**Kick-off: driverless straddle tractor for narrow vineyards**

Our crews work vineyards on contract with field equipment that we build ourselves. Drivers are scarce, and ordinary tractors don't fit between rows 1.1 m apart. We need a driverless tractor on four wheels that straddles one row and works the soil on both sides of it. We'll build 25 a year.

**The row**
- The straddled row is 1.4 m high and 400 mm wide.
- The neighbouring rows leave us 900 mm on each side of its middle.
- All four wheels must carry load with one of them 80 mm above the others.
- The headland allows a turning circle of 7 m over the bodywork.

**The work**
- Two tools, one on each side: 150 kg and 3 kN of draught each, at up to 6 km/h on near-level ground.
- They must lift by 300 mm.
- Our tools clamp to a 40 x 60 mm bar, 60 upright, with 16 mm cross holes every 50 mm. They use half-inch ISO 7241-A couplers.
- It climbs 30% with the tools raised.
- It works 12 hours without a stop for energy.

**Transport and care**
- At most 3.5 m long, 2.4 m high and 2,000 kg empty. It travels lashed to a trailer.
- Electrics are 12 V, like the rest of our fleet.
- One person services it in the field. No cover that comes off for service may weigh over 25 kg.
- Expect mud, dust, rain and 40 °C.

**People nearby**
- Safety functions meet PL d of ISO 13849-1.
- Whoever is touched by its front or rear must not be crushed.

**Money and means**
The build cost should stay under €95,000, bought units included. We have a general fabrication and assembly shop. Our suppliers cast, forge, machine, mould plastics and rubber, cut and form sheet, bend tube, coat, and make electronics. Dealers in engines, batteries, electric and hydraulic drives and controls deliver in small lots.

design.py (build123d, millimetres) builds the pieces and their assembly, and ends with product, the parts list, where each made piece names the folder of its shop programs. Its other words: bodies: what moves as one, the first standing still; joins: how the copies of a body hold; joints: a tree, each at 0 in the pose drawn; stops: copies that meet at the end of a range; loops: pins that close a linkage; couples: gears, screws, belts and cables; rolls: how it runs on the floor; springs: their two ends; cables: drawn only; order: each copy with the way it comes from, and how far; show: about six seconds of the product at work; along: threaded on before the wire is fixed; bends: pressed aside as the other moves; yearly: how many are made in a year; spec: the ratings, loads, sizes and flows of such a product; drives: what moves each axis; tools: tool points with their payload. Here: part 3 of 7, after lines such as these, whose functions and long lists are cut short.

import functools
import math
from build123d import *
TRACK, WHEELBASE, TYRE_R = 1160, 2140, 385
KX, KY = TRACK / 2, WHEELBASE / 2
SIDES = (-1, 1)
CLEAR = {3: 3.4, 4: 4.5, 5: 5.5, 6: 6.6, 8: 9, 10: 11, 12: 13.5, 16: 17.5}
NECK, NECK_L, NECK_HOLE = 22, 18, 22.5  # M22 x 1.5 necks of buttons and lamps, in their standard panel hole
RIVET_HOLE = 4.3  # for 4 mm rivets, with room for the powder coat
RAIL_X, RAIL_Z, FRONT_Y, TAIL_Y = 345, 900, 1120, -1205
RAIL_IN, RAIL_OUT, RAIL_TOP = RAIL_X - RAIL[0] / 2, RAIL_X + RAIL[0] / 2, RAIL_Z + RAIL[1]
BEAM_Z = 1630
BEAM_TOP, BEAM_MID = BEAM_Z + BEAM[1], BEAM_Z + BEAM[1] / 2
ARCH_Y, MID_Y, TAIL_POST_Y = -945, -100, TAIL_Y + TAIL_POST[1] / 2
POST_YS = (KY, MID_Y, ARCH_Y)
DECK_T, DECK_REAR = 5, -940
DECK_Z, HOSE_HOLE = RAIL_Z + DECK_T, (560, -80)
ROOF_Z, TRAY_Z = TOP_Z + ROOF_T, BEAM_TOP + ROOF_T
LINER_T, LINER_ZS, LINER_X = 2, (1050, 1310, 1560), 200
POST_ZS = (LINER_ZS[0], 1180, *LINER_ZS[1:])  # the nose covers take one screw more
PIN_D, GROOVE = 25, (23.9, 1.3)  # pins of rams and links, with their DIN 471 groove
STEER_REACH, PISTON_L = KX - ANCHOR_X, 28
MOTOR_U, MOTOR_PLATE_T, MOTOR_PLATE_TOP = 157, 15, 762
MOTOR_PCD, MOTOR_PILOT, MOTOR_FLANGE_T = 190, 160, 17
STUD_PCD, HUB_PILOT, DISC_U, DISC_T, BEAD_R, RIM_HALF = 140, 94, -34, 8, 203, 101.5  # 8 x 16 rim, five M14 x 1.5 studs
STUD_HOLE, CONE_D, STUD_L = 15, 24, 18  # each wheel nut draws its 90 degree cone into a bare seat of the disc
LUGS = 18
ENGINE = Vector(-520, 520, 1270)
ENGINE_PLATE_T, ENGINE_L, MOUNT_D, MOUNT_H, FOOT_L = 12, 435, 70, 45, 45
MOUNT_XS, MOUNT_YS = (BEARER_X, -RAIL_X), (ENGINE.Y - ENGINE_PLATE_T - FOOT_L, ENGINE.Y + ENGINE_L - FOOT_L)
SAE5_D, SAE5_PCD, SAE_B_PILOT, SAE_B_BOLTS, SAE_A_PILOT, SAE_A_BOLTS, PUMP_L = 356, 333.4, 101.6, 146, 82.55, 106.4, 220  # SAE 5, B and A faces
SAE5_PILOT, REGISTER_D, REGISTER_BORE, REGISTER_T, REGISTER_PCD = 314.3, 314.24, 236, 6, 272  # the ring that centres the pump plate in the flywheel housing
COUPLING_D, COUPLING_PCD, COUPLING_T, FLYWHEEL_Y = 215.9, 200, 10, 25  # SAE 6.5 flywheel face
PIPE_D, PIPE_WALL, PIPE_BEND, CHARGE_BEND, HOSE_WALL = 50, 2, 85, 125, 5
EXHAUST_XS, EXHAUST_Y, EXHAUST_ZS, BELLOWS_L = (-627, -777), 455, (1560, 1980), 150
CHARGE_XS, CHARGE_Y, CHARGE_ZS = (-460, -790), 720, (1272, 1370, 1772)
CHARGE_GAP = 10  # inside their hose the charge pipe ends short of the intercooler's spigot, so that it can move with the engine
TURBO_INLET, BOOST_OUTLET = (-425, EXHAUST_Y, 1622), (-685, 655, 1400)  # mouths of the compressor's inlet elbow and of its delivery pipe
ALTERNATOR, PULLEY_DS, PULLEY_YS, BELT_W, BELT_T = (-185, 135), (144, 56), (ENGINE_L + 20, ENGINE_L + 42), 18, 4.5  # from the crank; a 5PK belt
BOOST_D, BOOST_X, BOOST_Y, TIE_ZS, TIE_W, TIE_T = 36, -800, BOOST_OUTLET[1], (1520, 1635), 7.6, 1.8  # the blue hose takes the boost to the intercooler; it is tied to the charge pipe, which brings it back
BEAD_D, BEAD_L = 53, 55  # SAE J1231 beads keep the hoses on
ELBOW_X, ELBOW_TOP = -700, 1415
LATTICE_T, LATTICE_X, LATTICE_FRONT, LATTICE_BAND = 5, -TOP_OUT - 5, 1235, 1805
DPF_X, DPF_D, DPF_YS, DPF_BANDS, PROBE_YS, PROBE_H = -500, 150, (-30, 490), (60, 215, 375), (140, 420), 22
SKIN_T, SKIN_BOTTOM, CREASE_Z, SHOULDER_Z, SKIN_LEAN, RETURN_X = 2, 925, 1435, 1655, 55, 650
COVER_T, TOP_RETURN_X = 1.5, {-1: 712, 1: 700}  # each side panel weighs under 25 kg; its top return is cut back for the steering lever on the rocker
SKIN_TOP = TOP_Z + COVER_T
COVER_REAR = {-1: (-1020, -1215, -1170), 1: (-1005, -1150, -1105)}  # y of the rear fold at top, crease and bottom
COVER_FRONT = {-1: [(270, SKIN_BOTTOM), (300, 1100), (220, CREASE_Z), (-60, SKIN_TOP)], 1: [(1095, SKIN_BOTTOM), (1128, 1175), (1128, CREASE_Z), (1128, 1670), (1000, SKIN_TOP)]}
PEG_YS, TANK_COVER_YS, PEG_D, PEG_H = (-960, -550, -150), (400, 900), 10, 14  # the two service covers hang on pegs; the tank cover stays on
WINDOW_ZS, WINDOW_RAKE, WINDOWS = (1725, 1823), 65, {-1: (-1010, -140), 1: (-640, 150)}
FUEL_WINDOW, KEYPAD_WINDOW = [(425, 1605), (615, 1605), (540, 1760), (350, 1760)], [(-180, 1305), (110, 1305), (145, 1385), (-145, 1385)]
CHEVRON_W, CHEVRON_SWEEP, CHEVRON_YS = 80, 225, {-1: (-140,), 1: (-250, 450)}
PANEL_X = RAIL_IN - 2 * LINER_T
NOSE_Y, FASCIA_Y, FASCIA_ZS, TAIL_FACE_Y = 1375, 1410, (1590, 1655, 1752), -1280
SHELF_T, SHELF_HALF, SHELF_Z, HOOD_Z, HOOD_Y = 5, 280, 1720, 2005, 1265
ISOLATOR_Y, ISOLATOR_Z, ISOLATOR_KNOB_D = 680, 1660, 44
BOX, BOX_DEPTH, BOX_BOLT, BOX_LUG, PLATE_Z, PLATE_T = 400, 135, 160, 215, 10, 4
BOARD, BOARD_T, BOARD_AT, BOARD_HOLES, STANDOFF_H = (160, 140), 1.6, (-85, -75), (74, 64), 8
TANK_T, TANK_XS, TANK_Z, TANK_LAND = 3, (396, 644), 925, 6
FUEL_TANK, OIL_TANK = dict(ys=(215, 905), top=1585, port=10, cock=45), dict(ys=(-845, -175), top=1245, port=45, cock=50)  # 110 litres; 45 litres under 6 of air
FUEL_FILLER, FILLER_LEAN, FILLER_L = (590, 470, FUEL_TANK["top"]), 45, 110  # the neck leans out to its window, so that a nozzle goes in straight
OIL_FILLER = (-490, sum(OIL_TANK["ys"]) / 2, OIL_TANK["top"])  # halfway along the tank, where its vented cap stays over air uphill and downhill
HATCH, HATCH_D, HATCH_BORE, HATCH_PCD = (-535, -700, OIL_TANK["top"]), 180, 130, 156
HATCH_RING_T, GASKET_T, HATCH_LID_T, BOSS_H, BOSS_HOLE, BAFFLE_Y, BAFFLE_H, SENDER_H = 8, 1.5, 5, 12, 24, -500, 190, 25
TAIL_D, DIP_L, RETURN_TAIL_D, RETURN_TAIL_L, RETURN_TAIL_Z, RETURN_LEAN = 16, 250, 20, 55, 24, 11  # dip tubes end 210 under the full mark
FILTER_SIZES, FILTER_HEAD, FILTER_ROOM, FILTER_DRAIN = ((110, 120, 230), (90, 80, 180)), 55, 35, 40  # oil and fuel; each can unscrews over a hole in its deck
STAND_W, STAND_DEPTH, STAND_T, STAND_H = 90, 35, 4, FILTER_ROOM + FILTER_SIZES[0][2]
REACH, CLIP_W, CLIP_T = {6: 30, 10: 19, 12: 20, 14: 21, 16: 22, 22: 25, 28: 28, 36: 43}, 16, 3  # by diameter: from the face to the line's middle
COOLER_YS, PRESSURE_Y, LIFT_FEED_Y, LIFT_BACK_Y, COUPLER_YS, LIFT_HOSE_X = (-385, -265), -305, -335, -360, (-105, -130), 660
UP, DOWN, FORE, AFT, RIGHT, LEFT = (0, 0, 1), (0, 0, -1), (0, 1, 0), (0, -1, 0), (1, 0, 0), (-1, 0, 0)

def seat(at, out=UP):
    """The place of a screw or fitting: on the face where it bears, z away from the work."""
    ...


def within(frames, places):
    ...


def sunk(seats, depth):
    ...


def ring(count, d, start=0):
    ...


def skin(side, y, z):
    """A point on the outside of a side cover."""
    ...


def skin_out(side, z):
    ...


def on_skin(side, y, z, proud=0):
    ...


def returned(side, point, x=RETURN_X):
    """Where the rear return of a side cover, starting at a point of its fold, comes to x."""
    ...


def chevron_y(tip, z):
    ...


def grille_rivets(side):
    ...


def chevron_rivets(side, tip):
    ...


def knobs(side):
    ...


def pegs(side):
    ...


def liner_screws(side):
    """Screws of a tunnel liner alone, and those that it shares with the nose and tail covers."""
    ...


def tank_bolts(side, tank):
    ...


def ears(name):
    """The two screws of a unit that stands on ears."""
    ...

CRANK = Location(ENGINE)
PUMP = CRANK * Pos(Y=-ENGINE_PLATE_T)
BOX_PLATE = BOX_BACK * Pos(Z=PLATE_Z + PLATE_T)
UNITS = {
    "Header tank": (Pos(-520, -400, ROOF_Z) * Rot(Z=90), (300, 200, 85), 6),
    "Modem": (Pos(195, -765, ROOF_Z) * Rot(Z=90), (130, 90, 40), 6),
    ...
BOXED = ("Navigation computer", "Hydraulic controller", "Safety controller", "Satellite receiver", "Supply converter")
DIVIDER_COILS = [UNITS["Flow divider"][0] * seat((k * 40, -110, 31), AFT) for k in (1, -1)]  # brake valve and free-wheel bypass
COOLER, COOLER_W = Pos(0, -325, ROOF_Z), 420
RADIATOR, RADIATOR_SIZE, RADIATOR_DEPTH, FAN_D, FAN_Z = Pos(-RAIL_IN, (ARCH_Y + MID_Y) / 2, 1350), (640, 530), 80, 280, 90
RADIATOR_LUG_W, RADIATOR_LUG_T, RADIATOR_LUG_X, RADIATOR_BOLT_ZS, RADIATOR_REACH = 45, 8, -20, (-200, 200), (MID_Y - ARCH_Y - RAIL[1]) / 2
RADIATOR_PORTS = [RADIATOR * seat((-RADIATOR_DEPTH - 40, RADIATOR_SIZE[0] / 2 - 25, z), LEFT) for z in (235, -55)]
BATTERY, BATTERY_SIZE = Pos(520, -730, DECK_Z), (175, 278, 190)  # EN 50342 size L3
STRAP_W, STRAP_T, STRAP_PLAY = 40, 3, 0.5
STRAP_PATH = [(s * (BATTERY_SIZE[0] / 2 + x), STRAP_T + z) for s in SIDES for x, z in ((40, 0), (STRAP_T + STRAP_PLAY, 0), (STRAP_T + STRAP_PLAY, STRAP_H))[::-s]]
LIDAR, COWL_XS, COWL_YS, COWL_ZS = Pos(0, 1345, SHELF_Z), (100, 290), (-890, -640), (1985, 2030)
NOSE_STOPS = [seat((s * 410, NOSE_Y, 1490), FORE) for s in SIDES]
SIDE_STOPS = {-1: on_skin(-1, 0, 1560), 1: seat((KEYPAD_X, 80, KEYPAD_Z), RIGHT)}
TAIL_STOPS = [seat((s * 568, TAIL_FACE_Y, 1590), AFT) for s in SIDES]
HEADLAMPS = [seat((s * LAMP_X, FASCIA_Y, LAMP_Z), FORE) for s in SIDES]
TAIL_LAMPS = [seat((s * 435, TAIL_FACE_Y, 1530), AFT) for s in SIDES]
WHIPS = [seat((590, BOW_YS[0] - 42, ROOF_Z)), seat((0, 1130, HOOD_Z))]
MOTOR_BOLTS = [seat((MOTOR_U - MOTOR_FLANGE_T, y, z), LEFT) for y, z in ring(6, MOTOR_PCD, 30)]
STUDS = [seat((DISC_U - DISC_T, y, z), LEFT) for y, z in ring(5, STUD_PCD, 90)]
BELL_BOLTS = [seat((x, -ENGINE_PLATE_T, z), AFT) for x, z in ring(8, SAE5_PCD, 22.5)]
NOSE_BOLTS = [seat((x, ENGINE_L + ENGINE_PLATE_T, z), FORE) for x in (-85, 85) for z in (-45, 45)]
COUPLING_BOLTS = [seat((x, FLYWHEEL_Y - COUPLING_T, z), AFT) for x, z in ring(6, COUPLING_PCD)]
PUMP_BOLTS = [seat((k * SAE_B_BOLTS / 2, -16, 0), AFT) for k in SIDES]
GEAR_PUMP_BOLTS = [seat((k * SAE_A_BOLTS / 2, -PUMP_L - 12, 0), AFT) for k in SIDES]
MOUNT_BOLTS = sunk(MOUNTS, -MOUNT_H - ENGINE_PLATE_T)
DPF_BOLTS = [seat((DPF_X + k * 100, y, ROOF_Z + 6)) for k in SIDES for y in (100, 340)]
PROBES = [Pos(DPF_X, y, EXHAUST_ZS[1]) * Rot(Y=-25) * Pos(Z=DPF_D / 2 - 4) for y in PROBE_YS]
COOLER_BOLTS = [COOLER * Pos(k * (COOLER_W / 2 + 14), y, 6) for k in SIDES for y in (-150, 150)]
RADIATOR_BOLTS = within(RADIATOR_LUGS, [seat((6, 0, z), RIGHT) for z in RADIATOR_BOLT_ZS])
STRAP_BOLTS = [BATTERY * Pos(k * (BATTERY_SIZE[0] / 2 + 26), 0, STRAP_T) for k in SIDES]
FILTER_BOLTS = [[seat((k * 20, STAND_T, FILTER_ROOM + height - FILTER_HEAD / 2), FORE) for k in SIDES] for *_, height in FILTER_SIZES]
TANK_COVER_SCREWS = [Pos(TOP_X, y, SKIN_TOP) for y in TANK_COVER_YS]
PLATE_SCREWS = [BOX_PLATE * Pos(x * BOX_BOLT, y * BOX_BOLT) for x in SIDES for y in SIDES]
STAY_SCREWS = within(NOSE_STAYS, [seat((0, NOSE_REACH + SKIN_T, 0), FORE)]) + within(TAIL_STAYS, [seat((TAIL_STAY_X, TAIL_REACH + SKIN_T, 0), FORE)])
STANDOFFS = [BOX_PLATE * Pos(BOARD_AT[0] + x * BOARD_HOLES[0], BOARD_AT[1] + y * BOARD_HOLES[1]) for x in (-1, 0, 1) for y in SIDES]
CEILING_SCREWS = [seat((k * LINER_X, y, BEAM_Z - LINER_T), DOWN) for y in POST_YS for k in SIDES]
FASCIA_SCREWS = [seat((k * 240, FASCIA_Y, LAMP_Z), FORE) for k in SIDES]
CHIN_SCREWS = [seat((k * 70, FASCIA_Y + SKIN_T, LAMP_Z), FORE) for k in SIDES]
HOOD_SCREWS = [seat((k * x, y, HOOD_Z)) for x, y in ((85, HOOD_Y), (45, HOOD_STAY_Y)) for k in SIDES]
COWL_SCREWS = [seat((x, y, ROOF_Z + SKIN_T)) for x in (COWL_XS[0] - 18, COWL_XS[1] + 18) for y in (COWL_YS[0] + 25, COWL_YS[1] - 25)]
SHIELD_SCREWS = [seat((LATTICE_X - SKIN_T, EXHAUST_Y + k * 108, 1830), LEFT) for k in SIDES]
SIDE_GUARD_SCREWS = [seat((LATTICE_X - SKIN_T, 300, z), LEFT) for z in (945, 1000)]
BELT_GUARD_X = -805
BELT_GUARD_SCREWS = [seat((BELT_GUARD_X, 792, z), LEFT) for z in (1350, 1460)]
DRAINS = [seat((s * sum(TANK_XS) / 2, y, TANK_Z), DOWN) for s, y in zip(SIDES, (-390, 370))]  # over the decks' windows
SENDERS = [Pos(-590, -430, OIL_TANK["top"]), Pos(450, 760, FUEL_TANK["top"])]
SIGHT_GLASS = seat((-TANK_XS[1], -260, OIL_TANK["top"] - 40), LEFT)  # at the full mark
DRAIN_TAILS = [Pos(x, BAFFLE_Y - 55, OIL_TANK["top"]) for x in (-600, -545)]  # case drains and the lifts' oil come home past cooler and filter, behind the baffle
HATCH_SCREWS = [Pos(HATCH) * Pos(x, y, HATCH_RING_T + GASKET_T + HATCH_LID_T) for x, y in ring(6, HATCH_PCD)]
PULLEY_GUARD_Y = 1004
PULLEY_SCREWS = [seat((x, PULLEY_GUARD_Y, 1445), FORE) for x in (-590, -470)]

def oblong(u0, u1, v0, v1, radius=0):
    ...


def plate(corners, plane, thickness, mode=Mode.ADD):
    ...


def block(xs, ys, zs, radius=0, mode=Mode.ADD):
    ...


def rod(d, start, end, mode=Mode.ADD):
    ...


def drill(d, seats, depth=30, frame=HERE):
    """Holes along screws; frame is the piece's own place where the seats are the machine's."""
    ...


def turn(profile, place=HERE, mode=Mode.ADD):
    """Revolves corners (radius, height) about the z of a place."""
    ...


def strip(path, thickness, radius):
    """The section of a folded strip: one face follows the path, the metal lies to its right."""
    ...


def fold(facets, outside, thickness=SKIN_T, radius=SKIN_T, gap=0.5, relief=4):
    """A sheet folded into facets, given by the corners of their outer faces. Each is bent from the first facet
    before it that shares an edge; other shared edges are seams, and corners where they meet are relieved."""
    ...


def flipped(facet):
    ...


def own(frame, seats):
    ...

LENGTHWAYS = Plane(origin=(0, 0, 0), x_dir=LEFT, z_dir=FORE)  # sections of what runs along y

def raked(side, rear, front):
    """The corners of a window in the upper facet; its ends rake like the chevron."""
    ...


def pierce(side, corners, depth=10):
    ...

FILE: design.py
def side_cover(side, front_edge, rear_edge=None):
    """Edges are (y, z) from the bottom up; without a rear edge, the cover ends in three returns."""
    top_y, crease_y, bottom_y = COVER_REAR[side]
    front, rear = ([skin(side, y, z) for y, z in edge] for edge in (front_edge, rear_edge or ((bottom_y, SKIN_BOTTOM), (crease_y, CREASE_Z), (crease_y, SHOULDER_Z), (top_y, SKIN_TOP))))
    upper, lower = [c for c in rear[::-1] + front if c.Z >= CREASE_Z], [c for c in rear[::-1] + front if c.Z <= CREASE_Z]
    inboard = lambda c: Vector(side * RETURN_X, c.Y, SKIN_TOP)
    free = lambda c: returned(side, c, TOP_RETURN_X[side] if c.Z == SKIN_TOP else RETURN_X)
    roof = [rear[-1], front[-1], inboard(front[-1]), *([inboard(rear[-1])] if rear_edge else [inboard(free(rear[-1])), free(rear[-1])])]
    returns = [] if rear_edge else [[a, b, free(b), free(a)] for a, b in zip(rear[::-1], rear[-2::-1])]
    with BuildPart() as p:
        fold([upper, lower, roof, *returns], (side, 0, 0), COVER_T)
        pierce(side, raked(side, *WINDOWS[side]))
        drill(PEG_D + 4, sunk(pegs(side), -COVER_T), 5)
        drill(CLEAR[8], knobs(side), 5)
        drill(RIVET_HOLE, grille_rivets(side) + [r for tip in CHEVRON_YS[side] for r in chevron_rivets(side, tip)], 6)
        if side < 0:
            drill(NECK_HOLE, [SIDE_STOPS[side]], 5)
        else:
            drill(CLEAR[6], TANK_COVER_SCREWS, 5)
            drill(56, [on_skin(side, ISOLATOR_Y, ISOLATOR_Z)], 5)
            pierce(side, raked(side, -910, WINDOWS[side][0] - 45))
            for corners in (FUEL_WINDOW, KEYPAD_WINDOW):
                pierce(side, [skin(side, y, z) for y, z in corners])
    return p.part


def make_left_cover():
    return side_cover(-1, COVER_FRONT[-1])


def seam(gap):
    # The right cover is two panels; the front chevron is riveted to the rear one and laps their gap
    return [(chevron_y(CHEVRON_YS[1][1], z) + gap, z) for z in (SKIN_BOTTOM, CREASE_Z, SKIN_TOP)]


def make_right_cover():
    return side_cover(1, seam(26))


def make_tank_cover():
    return side_cover(1, COVER_FRONT[1], seam(31))


def chevron(side):
    """A riveted strip that stiffens the cover across its crease and window."""
    tip, lift = CHEVRON_YS[side][0], Vector(COVER_T / skin_out(side, SKIN_TOP).X, 0, 0)
    ends = lambda z: [skin(side, chevron_y(tip, z) + k * CHEVRON_W / 2, z) + lift for k in SIDES]
    with BuildPart() as p:
        fold([ends(CREASE_Z) + ends(z)[::-1] for z in (SKIN_TOP - 3, SKIN_BOTTOM)], (side, 0, 0), COVER_T, SKIN_T + COVER_T)
        drill(RIVET_HOLE, chevron_rivets(side, tip), 5)
    return p.part


def make_left_chevron():
    return chevron(-1)


def make_right_chevron():
    return chevron(1)


def grille(side, pitch=14, slot=8):
    (rear, front), (low, high) = WINDOWS[side], WINDOW_ZS
    plane = Plane(skin(side, 0, (low + high) / 2) - skin_out(side, high) * COVER_T, x_dir=FORE, z_dir=-skin_out(side, high))
    half = (high - low) / 2
    with BuildPart() as p:
        plate(oblong(rear - 5, front + WINDOW_RAKE + 5, -half - 26, half + 26, 5), plane, COVER_T)
        with BuildSketch(plane):
            with Locations(((rear + front + WINDOW_RAKE) / 2, 0)), GridLocations(pitch, 0, int((front + WINDOW_RAKE - rear) / pitch) - 1, 1):
                SlotOverall(2 * half - 10, slot, rotation=90)
        extrude(amount=COVER_T, mode=Mode.SUBTRACT)
        drill(RIVET_HOLE, grille_rivets(side), 6)
    return p.part


def make_left_grille():
    return grille(-1)


def make_right_grille():
    return grille(1)


@functools.cache
def make_right_tail_cover():
    x0, x1, y, low, high, back = PANEL_X, 600, TAIL_FACE_Y, 1415, 1635, -1150
    face = [(x0, y, low), (x1, y, low), (x1, y, high), (x0, y, high)]
    brow = [face[3], face[2], (x1 - 35, TAIL_Y - 8, BEAM_TOP + 5), (x0, TAIL_Y - 8, BEAM_TOP + 5)]
    chin = [face[0], face[1], (x1 - 25, y + 40, 1275), (x0, y + 40, 1275)]
    inner = [face[3], face[0], chin[3], (x0, back, 1275), (x0, back, high + 10), (x0, TAIL_Y - 4, high + 10), (x0, TAIL_Y - 4, BEAM_TOP), brow[3]]
    outer = [face[1], face[2], (x1 + 25, back - 10, high), (x1 + 25, back - 10, low)]
    with BuildPart() as p:
        fold([face, brow, chin, inner, outer], AFT)
        drill(CLEAR[5], liner_screws(1)[1][3:] + STAY_SCREWS[3:], 5)
        drill(NECK_HOLE, TAIL_LAMPS[1:] + TAIL_STOPS[1:], 5)
    return p.part


def make_left_tail_cover():
    right = make_right_tail_cover()
    with BuildPart() as p:
        add(mirror(right, Plane.YZ, mode=Mode.PRIVATE))
    return p.part


@functools.cache
def make_right_nose_cover():
    x0, x1, top, knee, foot, back = PANEL_X, 490, FASCIA_ZS[0] - 2, 1380, 1145, KY - 25
    face = [(x0, NOSE_Y, knee), (x1, NOSE_Y, knee), (x1, NOSE_Y, top), (x0, NOSE_Y, top)]
    chin = [face[0], face[1], (x1 - 30, 1262, foot), (x0, 1262, foot)]
    cheek = [face[1], face[2], (560, 1250, top), (560, 1250, knee + 15)]
    jowl = [face[1], cheek[3], chin[2]]
    inner = [face[3], face[0], chin[3], (x0, back, foot), (x0, back, top)]
    with BuildPart() as p:
        fold([face, chin, cheek, jowl, inner], FORE)
        drill(CLEAR[5], liner_screws(1)[1][:3] + STAY_SCREWS[1:2], 5)
        drill(NECK_HOLE, NOSE_STOPS[1:], 5)
    return p.part


def make_left_nose_cover():
    right = make_right_nose_cover()
    with BuildPart() as p:
        add(mirror(right, Plane.YZ, mode=Mode.PRIVATE))
    return p.part


def make_fascia():
    low, lintel, high = FASCIA_ZS
    half = [(x, FASCIA_Y, z) for x, z in ((300, lintel), (345, low), (485, low), (485, high), (135, high), (125, high - 18))]
    brow = [half[4], half[3], (515, 1292, 1815), (165, 1292, 1815)]
    flank = [half[2], half[3], (625, 1275, 1732), (625, 1275, low + 55)]
    corner, jaw = [half[3], flank[2], brow[2]], [half[2], flank[3], (590, 1275, low + 4)]
    with BuildPart() as p:
        fold([half + flipped(half)[::-1], *[f for right in (flank, corner, jaw, brow) for f in (right, flipped(right))]], FORE)
        drill(CLEAR[5], FASCIA_SCREWS + CHIN_SCREWS, 6)
        drill(NECK_HOLE, HEADLAMPS, 5)
    return p.part


def make_lidar_chin():
    with BuildPart() as p:
        plate([(-100, FASCIA_ZS[1]), (100, FASCIA_ZS[1]), (143, FASCIA_ZS[2]), (-143, FASCIA_ZS[2])], LENGTHWAYS.offset(FASCIA_Y), SKIN_T)
        drill(CLEAR[5], CHIN_SCREWS, 5)
    return p.part


def make_hood():
    peak, rear, brim, ear, eave = (140, 1290, HOOD_Z), (140, 1075, HOOD_Z), (150, 1445, 1850), (228, 1385, 1850), (320, 1250, 1925)
    top, visor = [peak, rear, *flipped([rear, peak])], [peak, brim, *flipped([brim, peak])]
    slope, temple, wing = [peak, rear, (eave[0], rear[1], eave[2]), eave], [peak, brim, ear], [peak, eave, ear]
    with BuildPart() as p:
        fold([top, visor, *[f for right in (slope, wing, temple) for f in (right, flipped(right))]], UP)
        drill(CLEAR[5], HOOD_SCREWS, 5)
        drill(16.5, WHIPS[1:], 5)
    return p.part


def make_radio_cowl():
    (x0, x1), (y0, y1), (z0, z1), foot = COWL_XS, COWL_YS, COWL_ZS, ROOF_Z + SKIN_T
    top = [(x0, y0, z0), (x1, y0, z0), (x1, y1, z1), (x0, y1, z1)]
    walls = [[(x, y0, z0), (x, y1, z1), (x, y1, foot), (x, y0, foot)] for x in COWL_XS]
    feet = [[(x, y0, foot), (x, y1, foot), (x + k * 30, y1, foot), (x + k * 30, y0, foot)] for x, k in zip(COWL_XS, SIDES)]
    with BuildPart() as p:
        fold([top, *walls, *feet], UP)
        drill(CLEAR[6], COWL_SCREWS, 5)
    return p.part


def make_side_liner():
    """Steps down where the rocker swings over it."""
    rear, front, low = TAIL_POST_Y + 40, ARCH_Y - 45, 1585
    with BuildPart() as p:
        plate([(TAIL_Y, RAIL_Z + 10), (FRONT_Y, RAIL_Z + 10), (FRONT_Y, BEAM_Z - 4), (front, BEAM_Z - 4), (front, low, 10), (rear, low, 10), (rear, BEAM_Z - 4), (TAIL_Y, BEAM_Z - 4)], Plane.YZ.offset(-LINER_T / 2), LINER_T)
        drill(CLEAR[5], [seat((LINER_T / 2, y, z), RIGHT) for y in (*POST_YS, TAIL_POST_Y) for z in (POST_ZS if y == KY else LINER_ZS)])
    return p.part


def make_intake_liner(pitch=14, slot=10, row=125):
    (length, height), liner = RADIATOR_SIZE, make_side_liner()
    with BuildPart() as p:
        add(liner)
        with BuildSketch(Plane.YZ):
            with Locations(tuple(RADIATOR.position)[1:]), GridLocations(pitch, row, length // pitch - 1, height // row):
                SlotOverall(row - 8, slot, rotation=90)
        extrude(amount=LINER_T, both=True, mode=Mode.SUBTRACT)
    return p.part


def make_tunnel_ceiling():
    with BuildPart() as p:
        plate(oblong(-PANEL_X, PANEL_X, ARCH_Y - 40, FRONT_Y - 10, 5), Plane.XY.offset(BEAM_Z - LINER_T), LINER_T)
        drill(CLEAR[5], CEILING_SCREWS)
    return p.part


# ---------------------------------------------------------------- engine bay and tanks

def make_heat_shield():
    x, wall, low, high = -820, LATTICE_X - SKIN_T, 1625, 1950
    at = lambda px, dy, z: (px, EXHAUST_Y + dy, z)
    face = [at(x, -45, low), at(x, 45, low), at(x, 45, high), at(x, -45, high)]
    flanks = [[at(x, k * 45, low), at(x, k * 45, high), at(wall, k * 90, high + 40), at(wall, k * 90, low - 30)] for k in SIDES]
    feet = [[f[3], f[2], at(wall, k * 122, high + 20), at(wall, k * 122, low - 10)] for f, k in zip(flanks, SIDES)]
    cap, skirt = [face[3], face[2], at(-755, 45, 2030), at(-755, -45, 2030)], [face[0], face[1], at(-788, 45, 1540), at(-788, -45, 1540)]
    with BuildPart() as p:
        fold([face, cap, skirt, *flanks, *feet], LEFT)
        drill(CLEAR[5], SHIELD_SCREWS, 5)
    return p.part


def make_pump_guard():
    x, wall, rear, front, low, high = -785, LATTICE_X - SKIN_T, 325, 405, 1190, 1510
    face = [(x, rear, low), (x, front, low), (x, front, high), (x, rear, high)]
    wing = [face[1], face[2], (-730, front + 35, high), (-730, front + 35, low)]
    web = [face[0], face[3], (wall, rear, high), (wall, rear, 925), (wall - 50, rear, 925), (wall - 50, rear, low - 40)]
    foot = [web[2], web[3], (wall, rear - 42, 925), (wall, rear - 42, high)]
    with BuildPart() as p:
        fold([face, wing, web, foot], LEFT)
        drill(CLEAR[5], SIDE_GUARD_SCREWS, 5)
        drill(12, [seat((x, front - 20, low + 25), LEFT)], 5)
    return p.part


def make_belt_guard():
    x, root, rear, front, nose = BELT_GUARD_X, -690, 772, 955, 1045
    face = [(x, rear, 1320), (x, front, 1320), (x, front, 1490), (x, rear, 1490)]
    top, bottom = [face[3], face[2], (root, nose, 1590), (root, rear, 1590)], [face[0], face[1], (root, nose, 1255), (root, rear, 1255)]
    with BuildPart() as p:
        fold([face, top, bottom, [face[1], face[2], top[2], bottom[2]]], LEFT)
        drill(CLEAR[5], BELT_GUARD_SCREWS, 5)
    return p.part


def make_pulley_guard():
    """A pan over both pulleys and the belt; its open side reaches into the belt guard."""
    corners, back = [(-735, 1320), (-620, 1180), (-400, 1180), (-400, 1470), (-735, 1470)], ENGINE.Y + ENGINE_L + ENGINE_PLATE_T + 2
    face = [(x, PULLEY_GUARD_Y, z) for x, z in corners]
    with BuildPart() as p:
        fold([face, *[[a, b, (b[0], back, b[2]), (a[0], back, a[2])] for a, b in zip(face, face[1:])]], FORE)
        drill(CLEAR[5], PULLEY_SCREWS, 5)
    return p.part


def engine_plate(face, corners):
    """An upright plate whose two feet are folded back over the rubber mounts."""
    sole = RAIL_TOP + MOUNT_H - ENGINE.Z
    (a, b), top = (x - ENGINE.X for x in MOUNT_XS), sole + 38
    feet = [(b + 35, top), (b + 35, sole), (b - 35, sole), (b - 35, top), (b - 60, top + 8), (a + 60, top + 8), (a + 35, top), (a + 35, sole), (a - 35, sole), (a - 35, top)]
    plate(strip([(face, 200), (face, sole), (face - ENGINE_PLATE_T - FOOT_L - 25, sole)], ENGINE_PLATE_T, 20), Plane.YZ.offset(-250), 500)
    plate(corners + feet, Plane.XZ.offset(-face), 100, Mode.INTERSECT)
    drill(CLEAR[10], [m for m in own(CRANK, MOUNT_BOLTS) if abs(m.position.Y - face) < 100], 12)

def make_pump_plate():
    with BuildPart() as p:
        engine_plate(0, [(-215, -150, 20), (-215, 90, 80), (-110, 190, 80), (90, 190, 80), (195, 80, 80), (210, -150)])
        drill(CLEAR[10], BELL_BOLTS, 12)
        drill(12, own(CRANK, within([PUMP], PUMP_BOLTS)))
        drill(SAE_B_PILOT, [seat((0, -ENGINE_PLATE_T, 0), AFT)], 12)
        drill(20, [seat((-190, -ENGINE_PLATE_T, z), AFT) for z in (-120, -25, 25)], 12)
    return p.part


def make_pump_register():
    """Welded on the pump plate along its bore; the pump's pilot is then milled true to its rim."""
    with BuildPart() as p:
        turn(oblong(REGISTER_BORE / 2, REGISTER_D / 2, 0, REGISTER_T), ON_Y)
        drill(CLEAR[10], [seat((x, REGISTER_T, z), FORE) for x, z in ring(4, REGISTER_PCD)])
    return p.part


def make_engine_foot():
    with BuildPart() as p:
        engine_plate(ENGINE_L + ENGINE_PLATE_T, [(-110, -70, 30), (-110, 70, 15), (-35, 70, 5), (-35, -35, 30), (35, -35, 30), (35, 70, 5), (110, 70, 15), (110, -70, 30)])
        drill(CLEAR[10], NOSE_BOLTS, 12)
    return p.part


def pipe(points, outer, inner, radius):
    with BuildLine() as line:
        FilletPolyline(*points, radius=radius)
    with BuildSketch(Plane(points[0], z_dir=Vector(points[1]) - Vector(points[0]))) as section:
        Circle(outer / 2)
        if inner:
            Circle(inner / 2, mode=Mode.SUBTRACT)
    sweep(section.sketch, line.wire())


TURBO_PORT, FILTER_PORT = (Vector(EXHAUST_XS[0], EXHAUST_Y, z) for z in EXHAUST_ZS)
RISER = Pos(EXHAUST_XS[1], EXHAUST_Y, sum(EXHAUST_ZS) / 2)  # the bellows stands in the riser, so that it takes growth and bounce along its axis
DOWNPIPE = [(x, 0, z) for x, z in ((EXHAUST_XS[0] - EXHAUST_XS[1], (EXHAUST_ZS[1] - EXHAUST_ZS[0]) / 2), (0, (EXHAUST_ZS[1] - EXHAUST_ZS[0]) / 2), (0, BELLOWS_L / 2))]
CHARGE_ENDS = [seat((CHARGE_XS[1], CHARGE_Y, CHARGE_ZS[1]), UP), seat((CHARGE_XS[0], CHARGE_Y, CHARGE_ZS[2]), LEFT)]
CHARGE_SLEEVE, CHARGE_SPIGOT = (CHARGE_ENDS[1] * Pos(Z=-gap) for gap in (CHARGE_GAP / 2, CHARGE_GAP))
CHARGE_PIPE = [(CHARGE_XS[1], CHARGE_Y, CHARGE_ZS[1] + BEAD_L), (CHARGE_XS[1], CHARGE_Y, CHARGE_ZS[2]), (CHARGE_XS[0] - BEAD_L, CHARGE_Y, CHARGE_ZS[2])]


def make_exhaust_pipe():
    with BuildPart() as p:
        pipe(DOWNPIPE, PIPE_D, PIPE_D - 2 * PIPE_WALL, PIPE_BEND)
    return p.part


def make_charge_pipe():
    with BuildPart() as p:
        pipe(CHARGE_PIPE, PIPE_D, PIPE_D - 2 * PIPE_WALL, CHARGE_BEND)
    return p.part


def tank_shell(side, tank, upper):
    """Half of a tank's wall: its floor and right side, or its top and left side."""
    (x0, x1), z0, z1 = sorted(side * x for x in TANK_XS), TANK_Z, tank["top"]
    path = [(x0, z0 + TANK_T), (x0, z1), (x1 - TANK_T, z1)] if upper else [(x1, z1), (x1, z0), (x0, z0)]
    with BuildPart() as p:
        plate(strip(path, TANK_T, TANK_T), Plane.XZ.offset(-tank["ys"][1]), tank["ys"][1] - tank["ys"][0])
        drill(BOSS_HOLE, [place for place in ([*SENDERS, SIGHT_GLASS] if upper else DRAINS) if place.position.X * side > 0], 5)
        if upper and side > 0:
            with BuildSketch(Plane.XY.offset(z1)), Locations(FUEL_FILLER[:2]):
                SlotOverall(70, 50)
            extrude(amount=-TANK_T, mode=Mode.SUBTRACT)
        elif upper:
            drill(54, [Pos(OIL_FILLER)], 5)
            drill(HATCH_BORE, [Pos(HATCH)], 5)
            drill(TAIL_D + 0.5, DRAIN_TAILS, 5)
    return p.part


def tank_end(tank):
    half = (TANK_XS[1] - TANK_XS[0]) / 2 + TANK_LAND
    with BuildPart() as p:
        plate(strip([(45, DECK_Z), (0, DECK_Z), (0, tank["top"] + TANK_LAND)], TANK_T, TANK_T), Plane.YZ.offset(-half), 2 * half)
        drill(CLEAR[8], tank_bolts(1, tank)[1::2], 5, tank_ends(1, tank)[1])
        drill(tank["port"] - 4, [TANK_PORT], 5)
    return p.part


def tank_ends(side, tank):
    return [Pos(side * sum(TANK_XS) / 2, y) * Rot(Z=90 - 90 * k) for y, k in zip(tank["ys"], SIDES)]


TANK_PORT = Location(Plane((0, TANK_T, TANK_Z + 48), x_dir=UP, z_dir=FORE))


def make_fuel_tank_floor():
    return tank_shell(1, FUEL_TANK, False)


def make_fuel_tank_top():
    return tank_shell(1, FUEL_TANK, True)


def make_fuel_tank_end():
    return tank_end(FUEL_TANK)


def make_oil_tank_floor():
    return tank_shell(-1, OIL_TANK, False)


def make_oil_tank_top():
    return tank_shell(-1, OIL_TANK, True)


def make_oil_tank_end():
    return tank_end(OIL_TANK)


def make_oil_baffle():
    """Stands between return and suction; its cut corners let the tank drain."""
    half = (TANK_XS[1] - TANK_XS[0]) / 2 - TANK_T
    with BuildPart() as p:
        plate([(30 - half, 0), (half - 30, 0), (half, 30), (half, BAFFLE_H), (-half, BAFFLE_H), (-half, 30)], LENGTHWAYS, TANK_T)
    return p.part


def hatch_layer(start, thickness, bore, holes):
    with BuildPart() as p:
        turn(oblong(bore / 2, HATCH_D / 2, start, start + thickness))
        drill(holes, HATCH_SCREWS, frame=Pos(HATCH))
    return p.part


def make_hatch_ring():
    return hatch_layer(0, HATCH_RING_T, HATCH_BORE, 6)


def make_hatch_lid():
    return hatch_layer(HATCH_RING_T + GASKET_T, HATCH_LID_T, 0, CLEAR[6])


def make_battery_strap():
    with BuildPart() as p:
        plate(strip(STRAP_PATH, STRAP_T, STRAP_T), Plane.XZ.offset(-STRAP_W / 2), STRAP_W)
        drill(CLEAR[8], STRAP_BOLTS, 5, BATTERY)
    return p.part


def make_battery_stop():
    with BuildPart() as p:
        plate([(-60, 0), (60, 0), (60, 25, 8), (-60, 25, 8)], LENGTHWAYS, DECK_T)
    return p.part


def make_mounting_plate():
    with BuildPart() as p:
        plate(oblong(-BOX_BOLT - 18, BOX_BOLT + 18, -BOX_BOLT - 18, BOX_BOLT + 18, 10), Plane.XY.offset(-PLATE_T), PLATE_T)
        drill(CLEAR[6], PLATE_SCREWS, 5, BOX_PLATE)
        drill(4, [e for name in BOXED for e in ears(name)], 10, BOX_PLATE)
        drill(3, STANDOFFS, 5, BOX_PLATE)
    return p.part


def make_relay_board():
    with BuildPart() as p:
        plate(oblong(-BOARD[0] / 2, BOARD[0] / 2, -BOARD[1] / 2, BOARD[1] / 2), Plane.XY, BOARD_T)
        drill(3.2, [Pos(x * BOARD_HOLES[0], y * BOARD_HOLES[1], BOARD_T) for x in (-1, 0, 1) for y in SIDES])
    return p.part


# ---------------------------------------------------------------- bought units, by their outsides

ON_X, ON_Y = seat((0, 0, 0), RIGHT), seat((0, 0, 0), FORE)


def both_ways(half):
    return half + [(r, -u, *radius) for r, u, *radius in half[::-1]]


def make_tyre():
    """260/70 R16, with two rows of slanted bars."""
    carcass = [(BEAD_R, RIM_HALF), (226, RIM_HALF), (243, 120), (268, 129), (296, 130), (320, 126), (344, 115), (360, 50)]
    cavity = [(BEAD_R, 86), (232, 86), (255, 110), (296, 116), (326, 106), (342, 48)]
    bar = [(-22, 54), (-2, 80), (68, 8), (140, -18), (140, -64), (50, -24)]
    with BuildPart() as p:
        for side, start in ((1, 7), (-1, 7 + 180 / LUGS)):
            with BuildSketch(*[Plane(Rot(X=start + 360 * k / LUGS) * Pos(Z=300)) for k in range(LUGS)]):
                Polygon(*[(side * u, v) for u, v in bar][::-side], align=None)
            extrude(amount=100)
        turn(both_ways([(312, 120), (312, 131), (366, 130), (375, 118), (TYRE_R, 35)]) + both_ways([(335, 110), (350, 49)])[::-1], ON_X, Mode.INTERSECT)
        turn(both_ways(carcass) + both_ways(cavity)[::-1], ON_X)
    return p.part


def make_rim():
    """8 x 16 steel wheel with a dished disc and its valve."""
    barrel = [(224, -112), (224, -RIM_HALF), (BEAD_R, -RIM_HALF), (BEAD_R, -78), (184, -66), (184, 30), (BEAD_R, 50), (BEAD_R, RIM_HALF), (224, RIM_HALF), (224, 112)]
    inside = [(220, 112), (220, 106), (198, 106, 5), (198, 52), (179, 32), (179, -68), (198, -80), (198, -106, 5), (220, -106), (220, -112)]
    face = DISC_U - DISC_T
    with BuildPart() as p:
        turn(barrel + inside, ON_X)
        turn([(HUB_PILOT / 2, face), (115, face, 40), (165, face + 14, 15), (172, -62), (181, -62), (181, face + 22), (160, face + 22), (112, DISC_U), (HUB_PILOT / 2, DISC_U)], ON_X)
        drill(STUD_HOLE, STUDS, 10)
        for stud in STUDS:
            turn([(0, 1), (CONE_D / 2 + 1, 1), (0, -CONE_D / 2)], stud, Mode.SUBTRACT)
        rod(10, (-72, 0, -190), (-100, 0, -165))
    return p.part


def make_wheel_motor():
    """Radial-piston motor: bearing housing, flange, cam ring, distributor and brake."""
    flange = MOTOR_U - MOTOR_FLANGE_T
    with BuildPart() as p:
        turn([(30.1, -14), (62, -14), (66, -5), (66, 70), (78, 100), (78, flange), (108, flange), (108, MOTOR_U), (MOTOR_PILOT / 2, MOTOR_U), (MOTOR_PILOT / 2, 182), (55, 184), (55, 238), (70, 240), (70, 268), (60, 274), (0, 274),
              (0, 180.5), (45.5, 180.5), (45.5, 149.5), (30.1, 149.5)], ON_X)
        block((190, 232), (-28, 28), (40, 74))
        drill(CLEAR[12], MOTOR_BOLTS, MOTOR_FLANGE_T)
    return p.part


def make_wheel_shaft():
    with BuildPart() as p:
        turn([(0, -52), (44, -52), (HUB_PILOT / 2 - 0.1, -49), (HUB_PILOT / 2 - 0.1, DISC_U), (84, DISC_U), (84, -18), (30, -16), (30, 150), (45, 150), (45, 180), (0, 180)], ON_X)
        for stud in STUDS:
            rod(14, (stud * Pos(Z=-DISC_T)).position, (stud * Pos(Z=STUD_L)).position)
    return p.part


def make_wheel_nut():
    """Its cone centres the disc on the stud and bears on 280 mm2."""
    r, height = CONE_D / 2, 13.5
    with BuildPart() as p:
        turn([(0, STUD_HOLE / 2 - r), (STUD_HOLE / 2, STUD_HOLE / 2 - r), (r, 0), (r, 2.5), (0, 2.5)])
        hexagon(14, height)
        drill(14, [Pos(Z=height)])
    return p.part


def eye(x, width):
    rod(PIN_D + 18, (x, 0, -width / 2), (x, 0, width / 2))
    drill(PIN_D + 0.05, [Pos(x, 0, width / 2)], width + 1)


def ram_barrel(ram):
    """The piston stops against the ends of the bore."""
    (start, end), r, bore, gland = ram["barrel"], ram["d"] / 2, ram["bore"] / 2, ram["rod"] / 2 + 0.05
    floor, head = ram["piston"] + ram["stroke"][0], ram["piston"] + PISTON_L + ram["stroke"][1]
    with BuildPart() as p:
        turn([(0, PIN_D / 2 + 4), (10, PIN_D / 2 + 4), (10, start), (r - 3, start), (r, start + 3), (r, end - 3), (r - 3, end), (gland, end), (gland, head), (bore, head), (bore, floor), (0, floor)], ON_X)
        eye(0, ram["eyes"][0])
        for x in ram["ports"]:
            rod(18, (x, bore + 1, 0), (x, r + 14, 0))
    return p.part


def ram_rod(ram):
    reach, piston, bore, r = ram["reach"], ram["piston"], ram["bore"] / 2 - 0.05, ram["rod"] / 2
    with BuildPart() as p:
        turn([(0, piston), (bore, piston), (bore, piston + PISTON_L), (r, piston + PISTON_L), (r, reach - 36), (10, reach - 34), (10, reach - PIN_D / 2 - 4), (0, reach - PIN_D / 2 - 4)], ON_X)
        eye(reach, ram["eyes"][1])
    return p.part


def make_ram(ram):
    return ram_barrel(ram), ram_rod(ram)


def make_engine():
    """Flywheel housing, block, sump, head, rocker cover, and the fuel rail with its three pipes."""
    with BuildPart() as p:
        turn([(SAE5_PILOT / 2, 1), (SAE5_PILOT / 2 + 1, 0), (SAE5_D / 2, 0), (SAE5_D / 2, 75), (150, 95), (0, 95), (0, 70), (SAE5_PILOT / 2, 70)], ON_Y)
        block((-105, 105), (90, ENGINE_L), (-75, 260), 12)
        block((-125, 115), (105, 380), (-185, -75), 25)
        block((-112, 112), (95, ENGINE_L - 10), (260, 365), 15)
        block((-75, 75), (105, ENGINE_L - 20), (365, 435), 35)
        for y in (160, 262, 364):
            rod(34, (0, y, 435), (0, y, 450))
            block((-118, -100), (y - 7, y + 7), (-70, 255))
            pipe([(-98, y - 25, 375), (-98, y - 25, 415), (-60, y - 25, 415)], 9, 0, 15)
        rod(22, (-98, 120, 373), (-98, 385, 373))
        rod(50.4, (0, 60, 0), (0, ENGINE_L, 0), Mode.SUBTRACT)
        for screw in own(CRANK, BELT_GUARD_SCREWS):
            rod(18, screw.position + Vector(SKIN_T, 0, 0), (-100, screw.position.Y, screw.position.Z))
        for screw in own(CRANK, PULLEY_SCREWS):
            rod(18, screw.position - Vector(0, SKIN_T, 0), (screw.position.X, ENGINE_L - 5, screw.position.Z))
        drill(5, own(CRANK, BELT_GUARD_SCREWS + PULLEY_SCREWS), 22)
        drill(10, BELL_BOLTS + NOSE_BOLTS, ENGINE_PLATE_T + 25)
    return p.part


def make_engine_fittings():
    """Exhaust manifold and turbo. The compressor draws through the elbow on its axis, and delivers through the pipe that leaves its scroll."""
    turbo, inlet, outlet = (Vector(port) - ENGINE for port in (TURBO_PORT, TURBO_INLET, BOOST_OUTLET))
    scroll, engine = turbo + Vector(137, 0, -40), make_engine()
    with BuildPart() as p:
        turn([(21, 0), (PIPE_D / 2, 0), (PIPE_D / 2, 35), (58, 40, 15), (58, 85, 15), (25, 90), (25, 110), (62, 115, 18), (62, 160, 18), (32, 165), (0, 165), (0, 30), (21, 30)], seat(turbo, RIGHT))
        pipe([turbo + Vector(62, 0, 0), (turbo.X + 62, 45, turbo.Z), (-140, 75, turbo.Z + 10), (-140, 400, turbo.Z + 10)], 46, 0, 28)
        for y in (160, 262, 364):
            rod(38, (-140, y, turbo.Z + 10), (-100, y, turbo.Z + 20))
        pipe([turbo + Vector(150, 0, 0), (inlet.X, inlet.Y, turbo.Z), inlet], PIPE_D + 4, 0, 34)
        pipe([scroll, (scroll.X, 45, scroll.Z), (outlet.X + 30, 45, scroll.Z - 35), outlet + Vector(30, 0, 0), outlet], BOOST_D - 2, 0, 26)
        add(engine, mode=Mode.SUBTRACT)
    return p.part


def make_intake_manifold():
    """The cooled air rises from its spigot into a plenum under the exhaust manifold, and three runners lead it into the head."""
    intake, plenum, engine = Vector(ELBOW_X, CHARGE_Y, CHARGE_ZS[0]) - ENGINE, 230, make_engine()
    x = intake.X + 45
    with BuildPart() as p:
        pipe([intake + Vector(-35, 0, 0), (x, intake.Y, intake.Z), (x, intake.Y, plenum)], PIPE_D, 0, 35)
        rod(PIPE_D + 4, (x, 170, plenum), (x, 420, plenum))
        for y in (200, 300, 400):
            rod(28, (x, y, plenum), (-98, y, plenum + 45))
        rod(40, intake + Vector(-35, 0, 0), intake + Vector(0, 0, 0), Mode.SUBTRACT)
        turn(bead(), seat(intake + Vector(-35, 0, 0), RIGHT))
        add(engine, mode=Mode.SUBTRACT)
    return p.part


ALTERNATOR_AXIS = seat((ALTERNATOR[0], 0, ALTERNATOR[1]), FORE)


def make_alternator():
    """It swings on its bracket to tighten the belt."""
    (x, z), front, engine = ALTERNATOR, ENGINE_L + 10, make_engine()
    with BuildPart() as p:
        turn([(0, 330), (45, 330), (62, 345), (62, front - 15), (50, front), (8.6, front), (8.6, 420.3), (40.5, 420.3), (40.5, 359.7), (0, 359.7)], ALTERNATOR_AXIS)
        block((x + 50, -100), (350, 420), (z - 20, z + 20))
        add(engine, mode=Mode.SUBTRACT)
    return p.part


def make_alternator_rotor():
    """With its pulley, in the plane of the crank's."""
    (rear, front), r = PULLEY_YS, PULLEY_DS[1] / 2
    with BuildPart() as p:
        turn([(0, 360), (40, 360), (40, 420), (8.5, 420), (8.5, rear), (r, rear), (r, front), (0, front)], ALTERNATOR_AXIS)
    return p.part


def girdle(circles, thickness, plane):
    """The sketch of a band that is drawn tight round two circles (centre, radius)."""
    with BuildSketch(plane) as sketch:
        for more, mode in ((thickness, Mode.ADD), (0, Mode.SUBTRACT)):
            (a, ra), (b, rb) = [(Vector(c), r + more) for c, r in circles]
            lean = math.degrees(math.acos((ra - rb) / (b - a).length))
            left, right = [(b - a).normalized().rotate(Axis.Z, k * lean) for k in SIDES]
            with BuildLine():
                ThreePointArc(a + left * ra, a - (b - a).normalized() * ra, a + right * ra)
                Line(a + right * ra, b + right * rb)
                ThreePointArc(b + right * rb, b + (b - a).normalized() * rb, b + left * rb)
                Line(b + left * rb, a + left * ra)
            make_face(mode=mode)
    return sketch.sketch


def make_alternator_belt():
    # Drawn without its ribs
    with BuildPart() as p:
        extrude(girdle((((0, 0), PULLEY_DS[0] / 2), (ALTERNATOR, PULLEY_DS[1] / 2)), BELT_T, Plane.XZ.offset(-sum(PULLEY_YS) / 2)), BELT_W / 2, both=True)
    return p.part


def make_starter():
    engine = make_engine()
    with BuildPart() as p:
        rod(85, (150, 80, 30), (150, 290, 30))
        rod(50, (150, 90, 90), (150, 220, 90))
        block((100, 150), (170, 390), (100, 245))
        add(engine, mode=Mode.SUBTRACT)
    return p.part


def spline(play):
    """SAE B: 13 teeth, 16/32 pitch."""
    return [corner for k in range(13) for d, at in ((18.6, -8), (21.8, -4), (21.8, 4), (18.6, 8)) for corner in ring(1, d + play, 360 * k / 13 + at)]


def make_crankshaft():
    """With flywheel and belt pulley."""
    seat_r, lip, (rear, front), pulley = COUPLING_D / 2 + 0.05, FLYWHEEL_Y - 4, PULLEY_YS, PULLEY_DS[0] / 2
    with BuildPart() as p:
        turn([(0, 44), (36, 44), (36, FLYWHEEL_Y), (seat_r, FLYWHEEL_Y), (seat_r, lip), (130, lip), (130, 32), (150, 32), (150, 69.5), (25, 69.5), (25, rear), (pulley, rear), (pulley, front), (0, front)], ON_Y)
        drill(8, COUPLING_BOLTS, COUPLING_T + 20)
    return p.part


def make_pump_coupling():
    """A nylon flange on the flywheel, and a crowned steel hub on the pump's spline."""
    face = FLYWHEEL_Y - COUPLING_T
    with BuildPart() as p:
        turn([(0, 8), (32, 8), (45, face), (COUPLING_D / 2, face), (COUPLING_D / 2, FLYWHEEL_Y), (32, FLYWHEEL_Y), (32, 40), (0, 40)], ON_Y)
        plate(spline(0.1), LENGTHWAYS, 41, Mode.SUBTRACT)
        drill(CLEAR[8], COUPLING_BOLTS, COUPLING_T + 1)
    return p.part


def make_drive_pump():
    """Swashplate pump with its servo, two solenoids and the charge filter."""
    with BuildPart() as p:
        plate([(-92, -18, 12), (0, -68, 50), (92, -18, 12), (92, 18, 12), (0, 68, 50), (-92, 18, 12)], Plane.XZ, 16)
        rod(SAE_B_PILOT - 0.1, (0, 9, 0), (0, 0, 0))
        rod(105, (0, -16, 0), (0, -60, 0))
        block((-62, 62), (-PUMP_L, -60), (-75, 80), 2)
        rod(70, (-95, -105, 95), (95, -105, 95))
        rod(40, (-110, -105, 145), (110, -105, 145))
        rod(75, (0, -175, -70), (0, -175, -170))
        for k in SIDES:
            rod(36, (k * 35, -185, 70), (k * 35, -185, 100))
        turn([(0, -120), (22.2, -120), (22.2, -100), (15.1, -100), (15.1, 9), (0, 9)], ON_Y, Mode.SUBTRACT)
        rod(SAE_A_PILOT, (0, -PUMP_L, 0), (0, 7 - PUMP_L, 0), Mode.SUBTRACT)
        drill(CLEAR[12], PUMP_BOLTS, 17)
        drill(10, GEAR_PUMP_BOLTS, 36)
    return p.part


def make_pump_shaft():
    with BuildPart() as p:
        turn([(0, -119.8), (22, -119.8), (22, -100.2), (15, -100.2), (15, 12), (0, 12)], ON_Y)
        plate(spline(0), LENGTHWAYS.offset(12), 38)
    return p.part


def make_gear_pump():
    with BuildPart() as p:
        plate([(-68, -14, 10), (0, -52, 40), (68, -14, 10), (68, 14, 10), (0, 52, 40), (-68, 14, 10)], Plane.XZ.offset(PUMP_L), 12)
        rod(SAE_A_PILOT - 0.1, (0, 6 - PUMP_L, 0), (0, -PUMP_L, 0))
        plate(oblong(-38, 38, -65, 45, 25), Plane.XZ.offset(PUMP_L + 12), 110)
        rod(42, (0, -PUMP_L - 85, 0), (0, -PUMP_L - 85, 65))
        rod(60, (0, -PUMP_L - 85, -85), (0, -PUMP_L - 85, 0))
        drill(CLEAR[10], GEAR_PUMP_BOLTS, 13)
    return p.part


def make_cable_tie():
    """Round the charge pipe and the hose beside it."""
    circles = (((0, 0), PIPE_D / 2), ((BOOST_X - CHARGE_XS[1], BOOST_Y - CHARGE_Y), BOOST_D / 2))
    with BuildPart() as p:
        extrude(girdle(circles, TIE_T, Plane.XY), TIE_W)
        block((-5, 5), (PIPE_D / 2 + TIE_T / 2, PIPE_D / 2 + 8), (0, TIE_W))
    return p.part


def make_particulate_filter():
    """With its feet, band clamps, two probes, inlet, tail pipe and rain cap."""
    (y0, y1), z, r = DPF_YS, EXHAUST_ZS[1], DPF_D / 2
    bands = [c for y in DPF_BANDS for c in ((r - 4, y), (r, y), (r, y + 16), (r - 4, y + 16))]
    with BuildPart() as p:
        turn([(0, y0), (r - 25, y0), (r - 4, y0 + 14), *bands, (r - 4, y1), (r - 20, y1 + 12), (0, y1 + 12)], seat((DPF_X, 0, z), FORE))
        rod(PIPE_D, (DPF_X - 20, EXHAUST_Y, z), FILTER_PORT)
        rod(PIPE_D - 2 * PIPE_WALL, FILTER_PORT, FILTER_PORT + Vector(30, 0, 0), Mode.SUBTRACT)
        rod(PIPE_D, (DPF_X - 25, 18, z + 10), (DPF_X - 25, 18, 2122))
        rod(PIPE_D + 10, (DPF_X - 25, 18, 2080), (DPF_X - 25, 18, 2100))
        for y in DPF_BANDS:
            block((DPF_X - 14, DPF_X + 14), (y, y + 16), (z + r - 3, z + r + 12))
        for probe in PROBES:
            turn(oblong(0, 8, -10, PROBE_H), probe)
        plate([(-30, 2110), (45, 2116), (105, 2130), (105, 2156), (40, 2146), (-30, 2128)], Plane.YZ.offset(DPF_X - 54), 58)
        for bolt in DPF_BOLTS[:2]:
            block((DPF_X - 115, DPF_X + 115), (bolt.position.Y - 20, bolt.position.Y + 20), (ROOF_Z, ROOF_Z + 6), 8)
            block((DPF_X - 50, DPF_X + 50), (bolt.position.Y - 15, bolt.position.Y + 15), (ROOF_Z + 6, z - 30))
        drill(CLEAR[8], DPF_BOLTS, 7)
    return p.part


def make_radiator():
    """With its side flanges, and two electric fans in a shroud behind it."""
    (length, height), back, r = RADIATOR_SIZE, -RADIATOR_DEPTH, FAN_D / 2
    with BuildPart() as p:
        block((back, -1), (-length / 2, length / 2), (-height / 2, height / 2))
        for k in SIDES:
            block((RADIATOR_LUG_X, RADIATOR_LUG_X + 6), sorted((k * length / 2, k * (RADIATOR_REACH - 8))), (-height / 2, height / 2))
            turn([(0, 0), (r, 0), (r - 5, 45), (r - 12, 45), (r - 12, 25), (50, 25), (50, 70), (0, 70)], seat((back, k * (r + 8), FAN_Z), LEFT))
        for port in own(RADIATOR, RADIATOR_PORTS):
            rod(34, port.position, (port * Pos(Z=-40)).position)
        drill(CLEAR[6], RADIATOR_BOLTS, 7, RADIATOR)
    return p.part


def make_oil_cooler():
    """Lies flat; its fan on top blows fresh air down through it."""
    half = COOLER_W / 2
    with BuildPart() as p:
        block((-half, half), (-half, half), (0, 75), 15)
        block((-half - 28, half + 28), (-170, 170), (0, 6), 10)
        turn([(0, 75), (200, 75), (200, 118, 8), (185, 128), (185, 85), (55, 85), (55, 165, 8), (0, 172)])
        with PolarLocations(0, 10):
            add(Solid.make_box(140, 8, 14, Plane((50, -4, 114))))
        for r in (95, 140):
            turn(oblong(r, r + 8, 120, 132))
        for y in COOLER_YS:
            rod(30, (half, y - COOLER.position.Y, REACH[22]), (half + 30, y - COOLER.position.Y, REACH[22]))
        drill(CLEAR[8], COOLER_BOLTS, 7, COOLER)
    return p.part


def make_unit(name):
    """A unit that stands on two ears."""
    place, (length, width, height), ear = UNITS[name]
    x, y = length / 2, width / 2
    with BuildPart() as p:
        block((-x - 23, x + 23), (-15, 15), (0, ear), 6)
        if name == "Air cleaner":
            rod(width, (-x, 0, height - y), (x, 0, height - y))
            block((-x + 30, x - 30), (-40, 40), (0, 40))
            rod(56, (-x - 45, 0, height - y + 20), (-x, 0, height - y + 20))
        else:
            block((-x, x), (-y, y), (0, height), min(12, y / 3))
        if name == "Valve bank":
            for k in range(7):
                rod(30, (36 * (k - 3), -y - 55, 40), (36 * (k - 3), y + 55, 40))
        if name == "Flow divider":
            for coil in DIVIDER_COILS:
                turn(oblong(0, 18, -50, 0), place.inverse() * coil)
        if name == "Fuse box":
            block((-x - 2, x + 2), (-y - 2, y + 2), (height - 6, height), 14)
        if name == "Sounder":
            turn([(0, -20), (6, -20), (14, 0), (0, 0)], seat((0, y, height - 22), FORE), Mode.SUBTRACT)
        if name == "Header tank":
            fillet(p.edges().group_by(Axis.Z)[-1], 10)
            block((-x - 3, x + 3), (-y - 3, y + 3), (height / 2, height / 2 + 4), 15)
            rod(55, (-60, 0, height), (-60, 0, height + 14))
        if name == "Intercooler":
            turn(oblong(35, 110, height - 12, height), mode=Mode.SUBTRACT)
            rod(PIPE_D, (CHARGE_Y - place.position.Y, y, CHARGE_ZS[2] - TRAY_Z), (CHARGE_Y - place.position.Y, place.position.X - CHARGE_SPIGOT.position.X, CHARGE_ZS[2] - TRAY_Z))
            turn(bead(), place.inverse() * CHARGE_SPIGOT * Rot(X=180))
        drill(CLEAR[4 if name in BOXED else 8], ears(name), ear + 1, place)
    return p.part


def make_filter(k):
    """A ported head with its spin-on can; the fuel filter's ends in a drain tap."""
    (width, depth, height), tap = FILTER_SIZES[k], 12 * k
    neck = FILTER_ROOM + height - FILTER_HEAD
    with BuildPart() as p:
        block((-width / 2, width / 2), (-depth, 0), (neck, neck + FILTER_HEAD), 12)
        turn([(0, FILTER_ROOM + tap), (min(width, depth) / 2 - 4, FILTER_ROOM + tap, 10), (min(width, depth) / 2 - 4, neck), (0, neck)], Pos(Y=-depth / 2))
        if tap:
            rod(16, (0, -depth / 2, FILTER_ROOM), (0, -depth / 2, FILTER_ROOM + tap))
        drill(8, FILTER_BOLTS[k], STAND_T + 16)
    return p.part


def make_battery():
    width, length, height = BATTERY_SIZE
    with BuildPart() as p:
        block((-width / 2, width / 2), (-length / 2, length / 2), (0, height), 8)
        for k in SIDES:
            rod(18, (55, k * 110, height), (55, k * 110, height + 18))
    return p.part
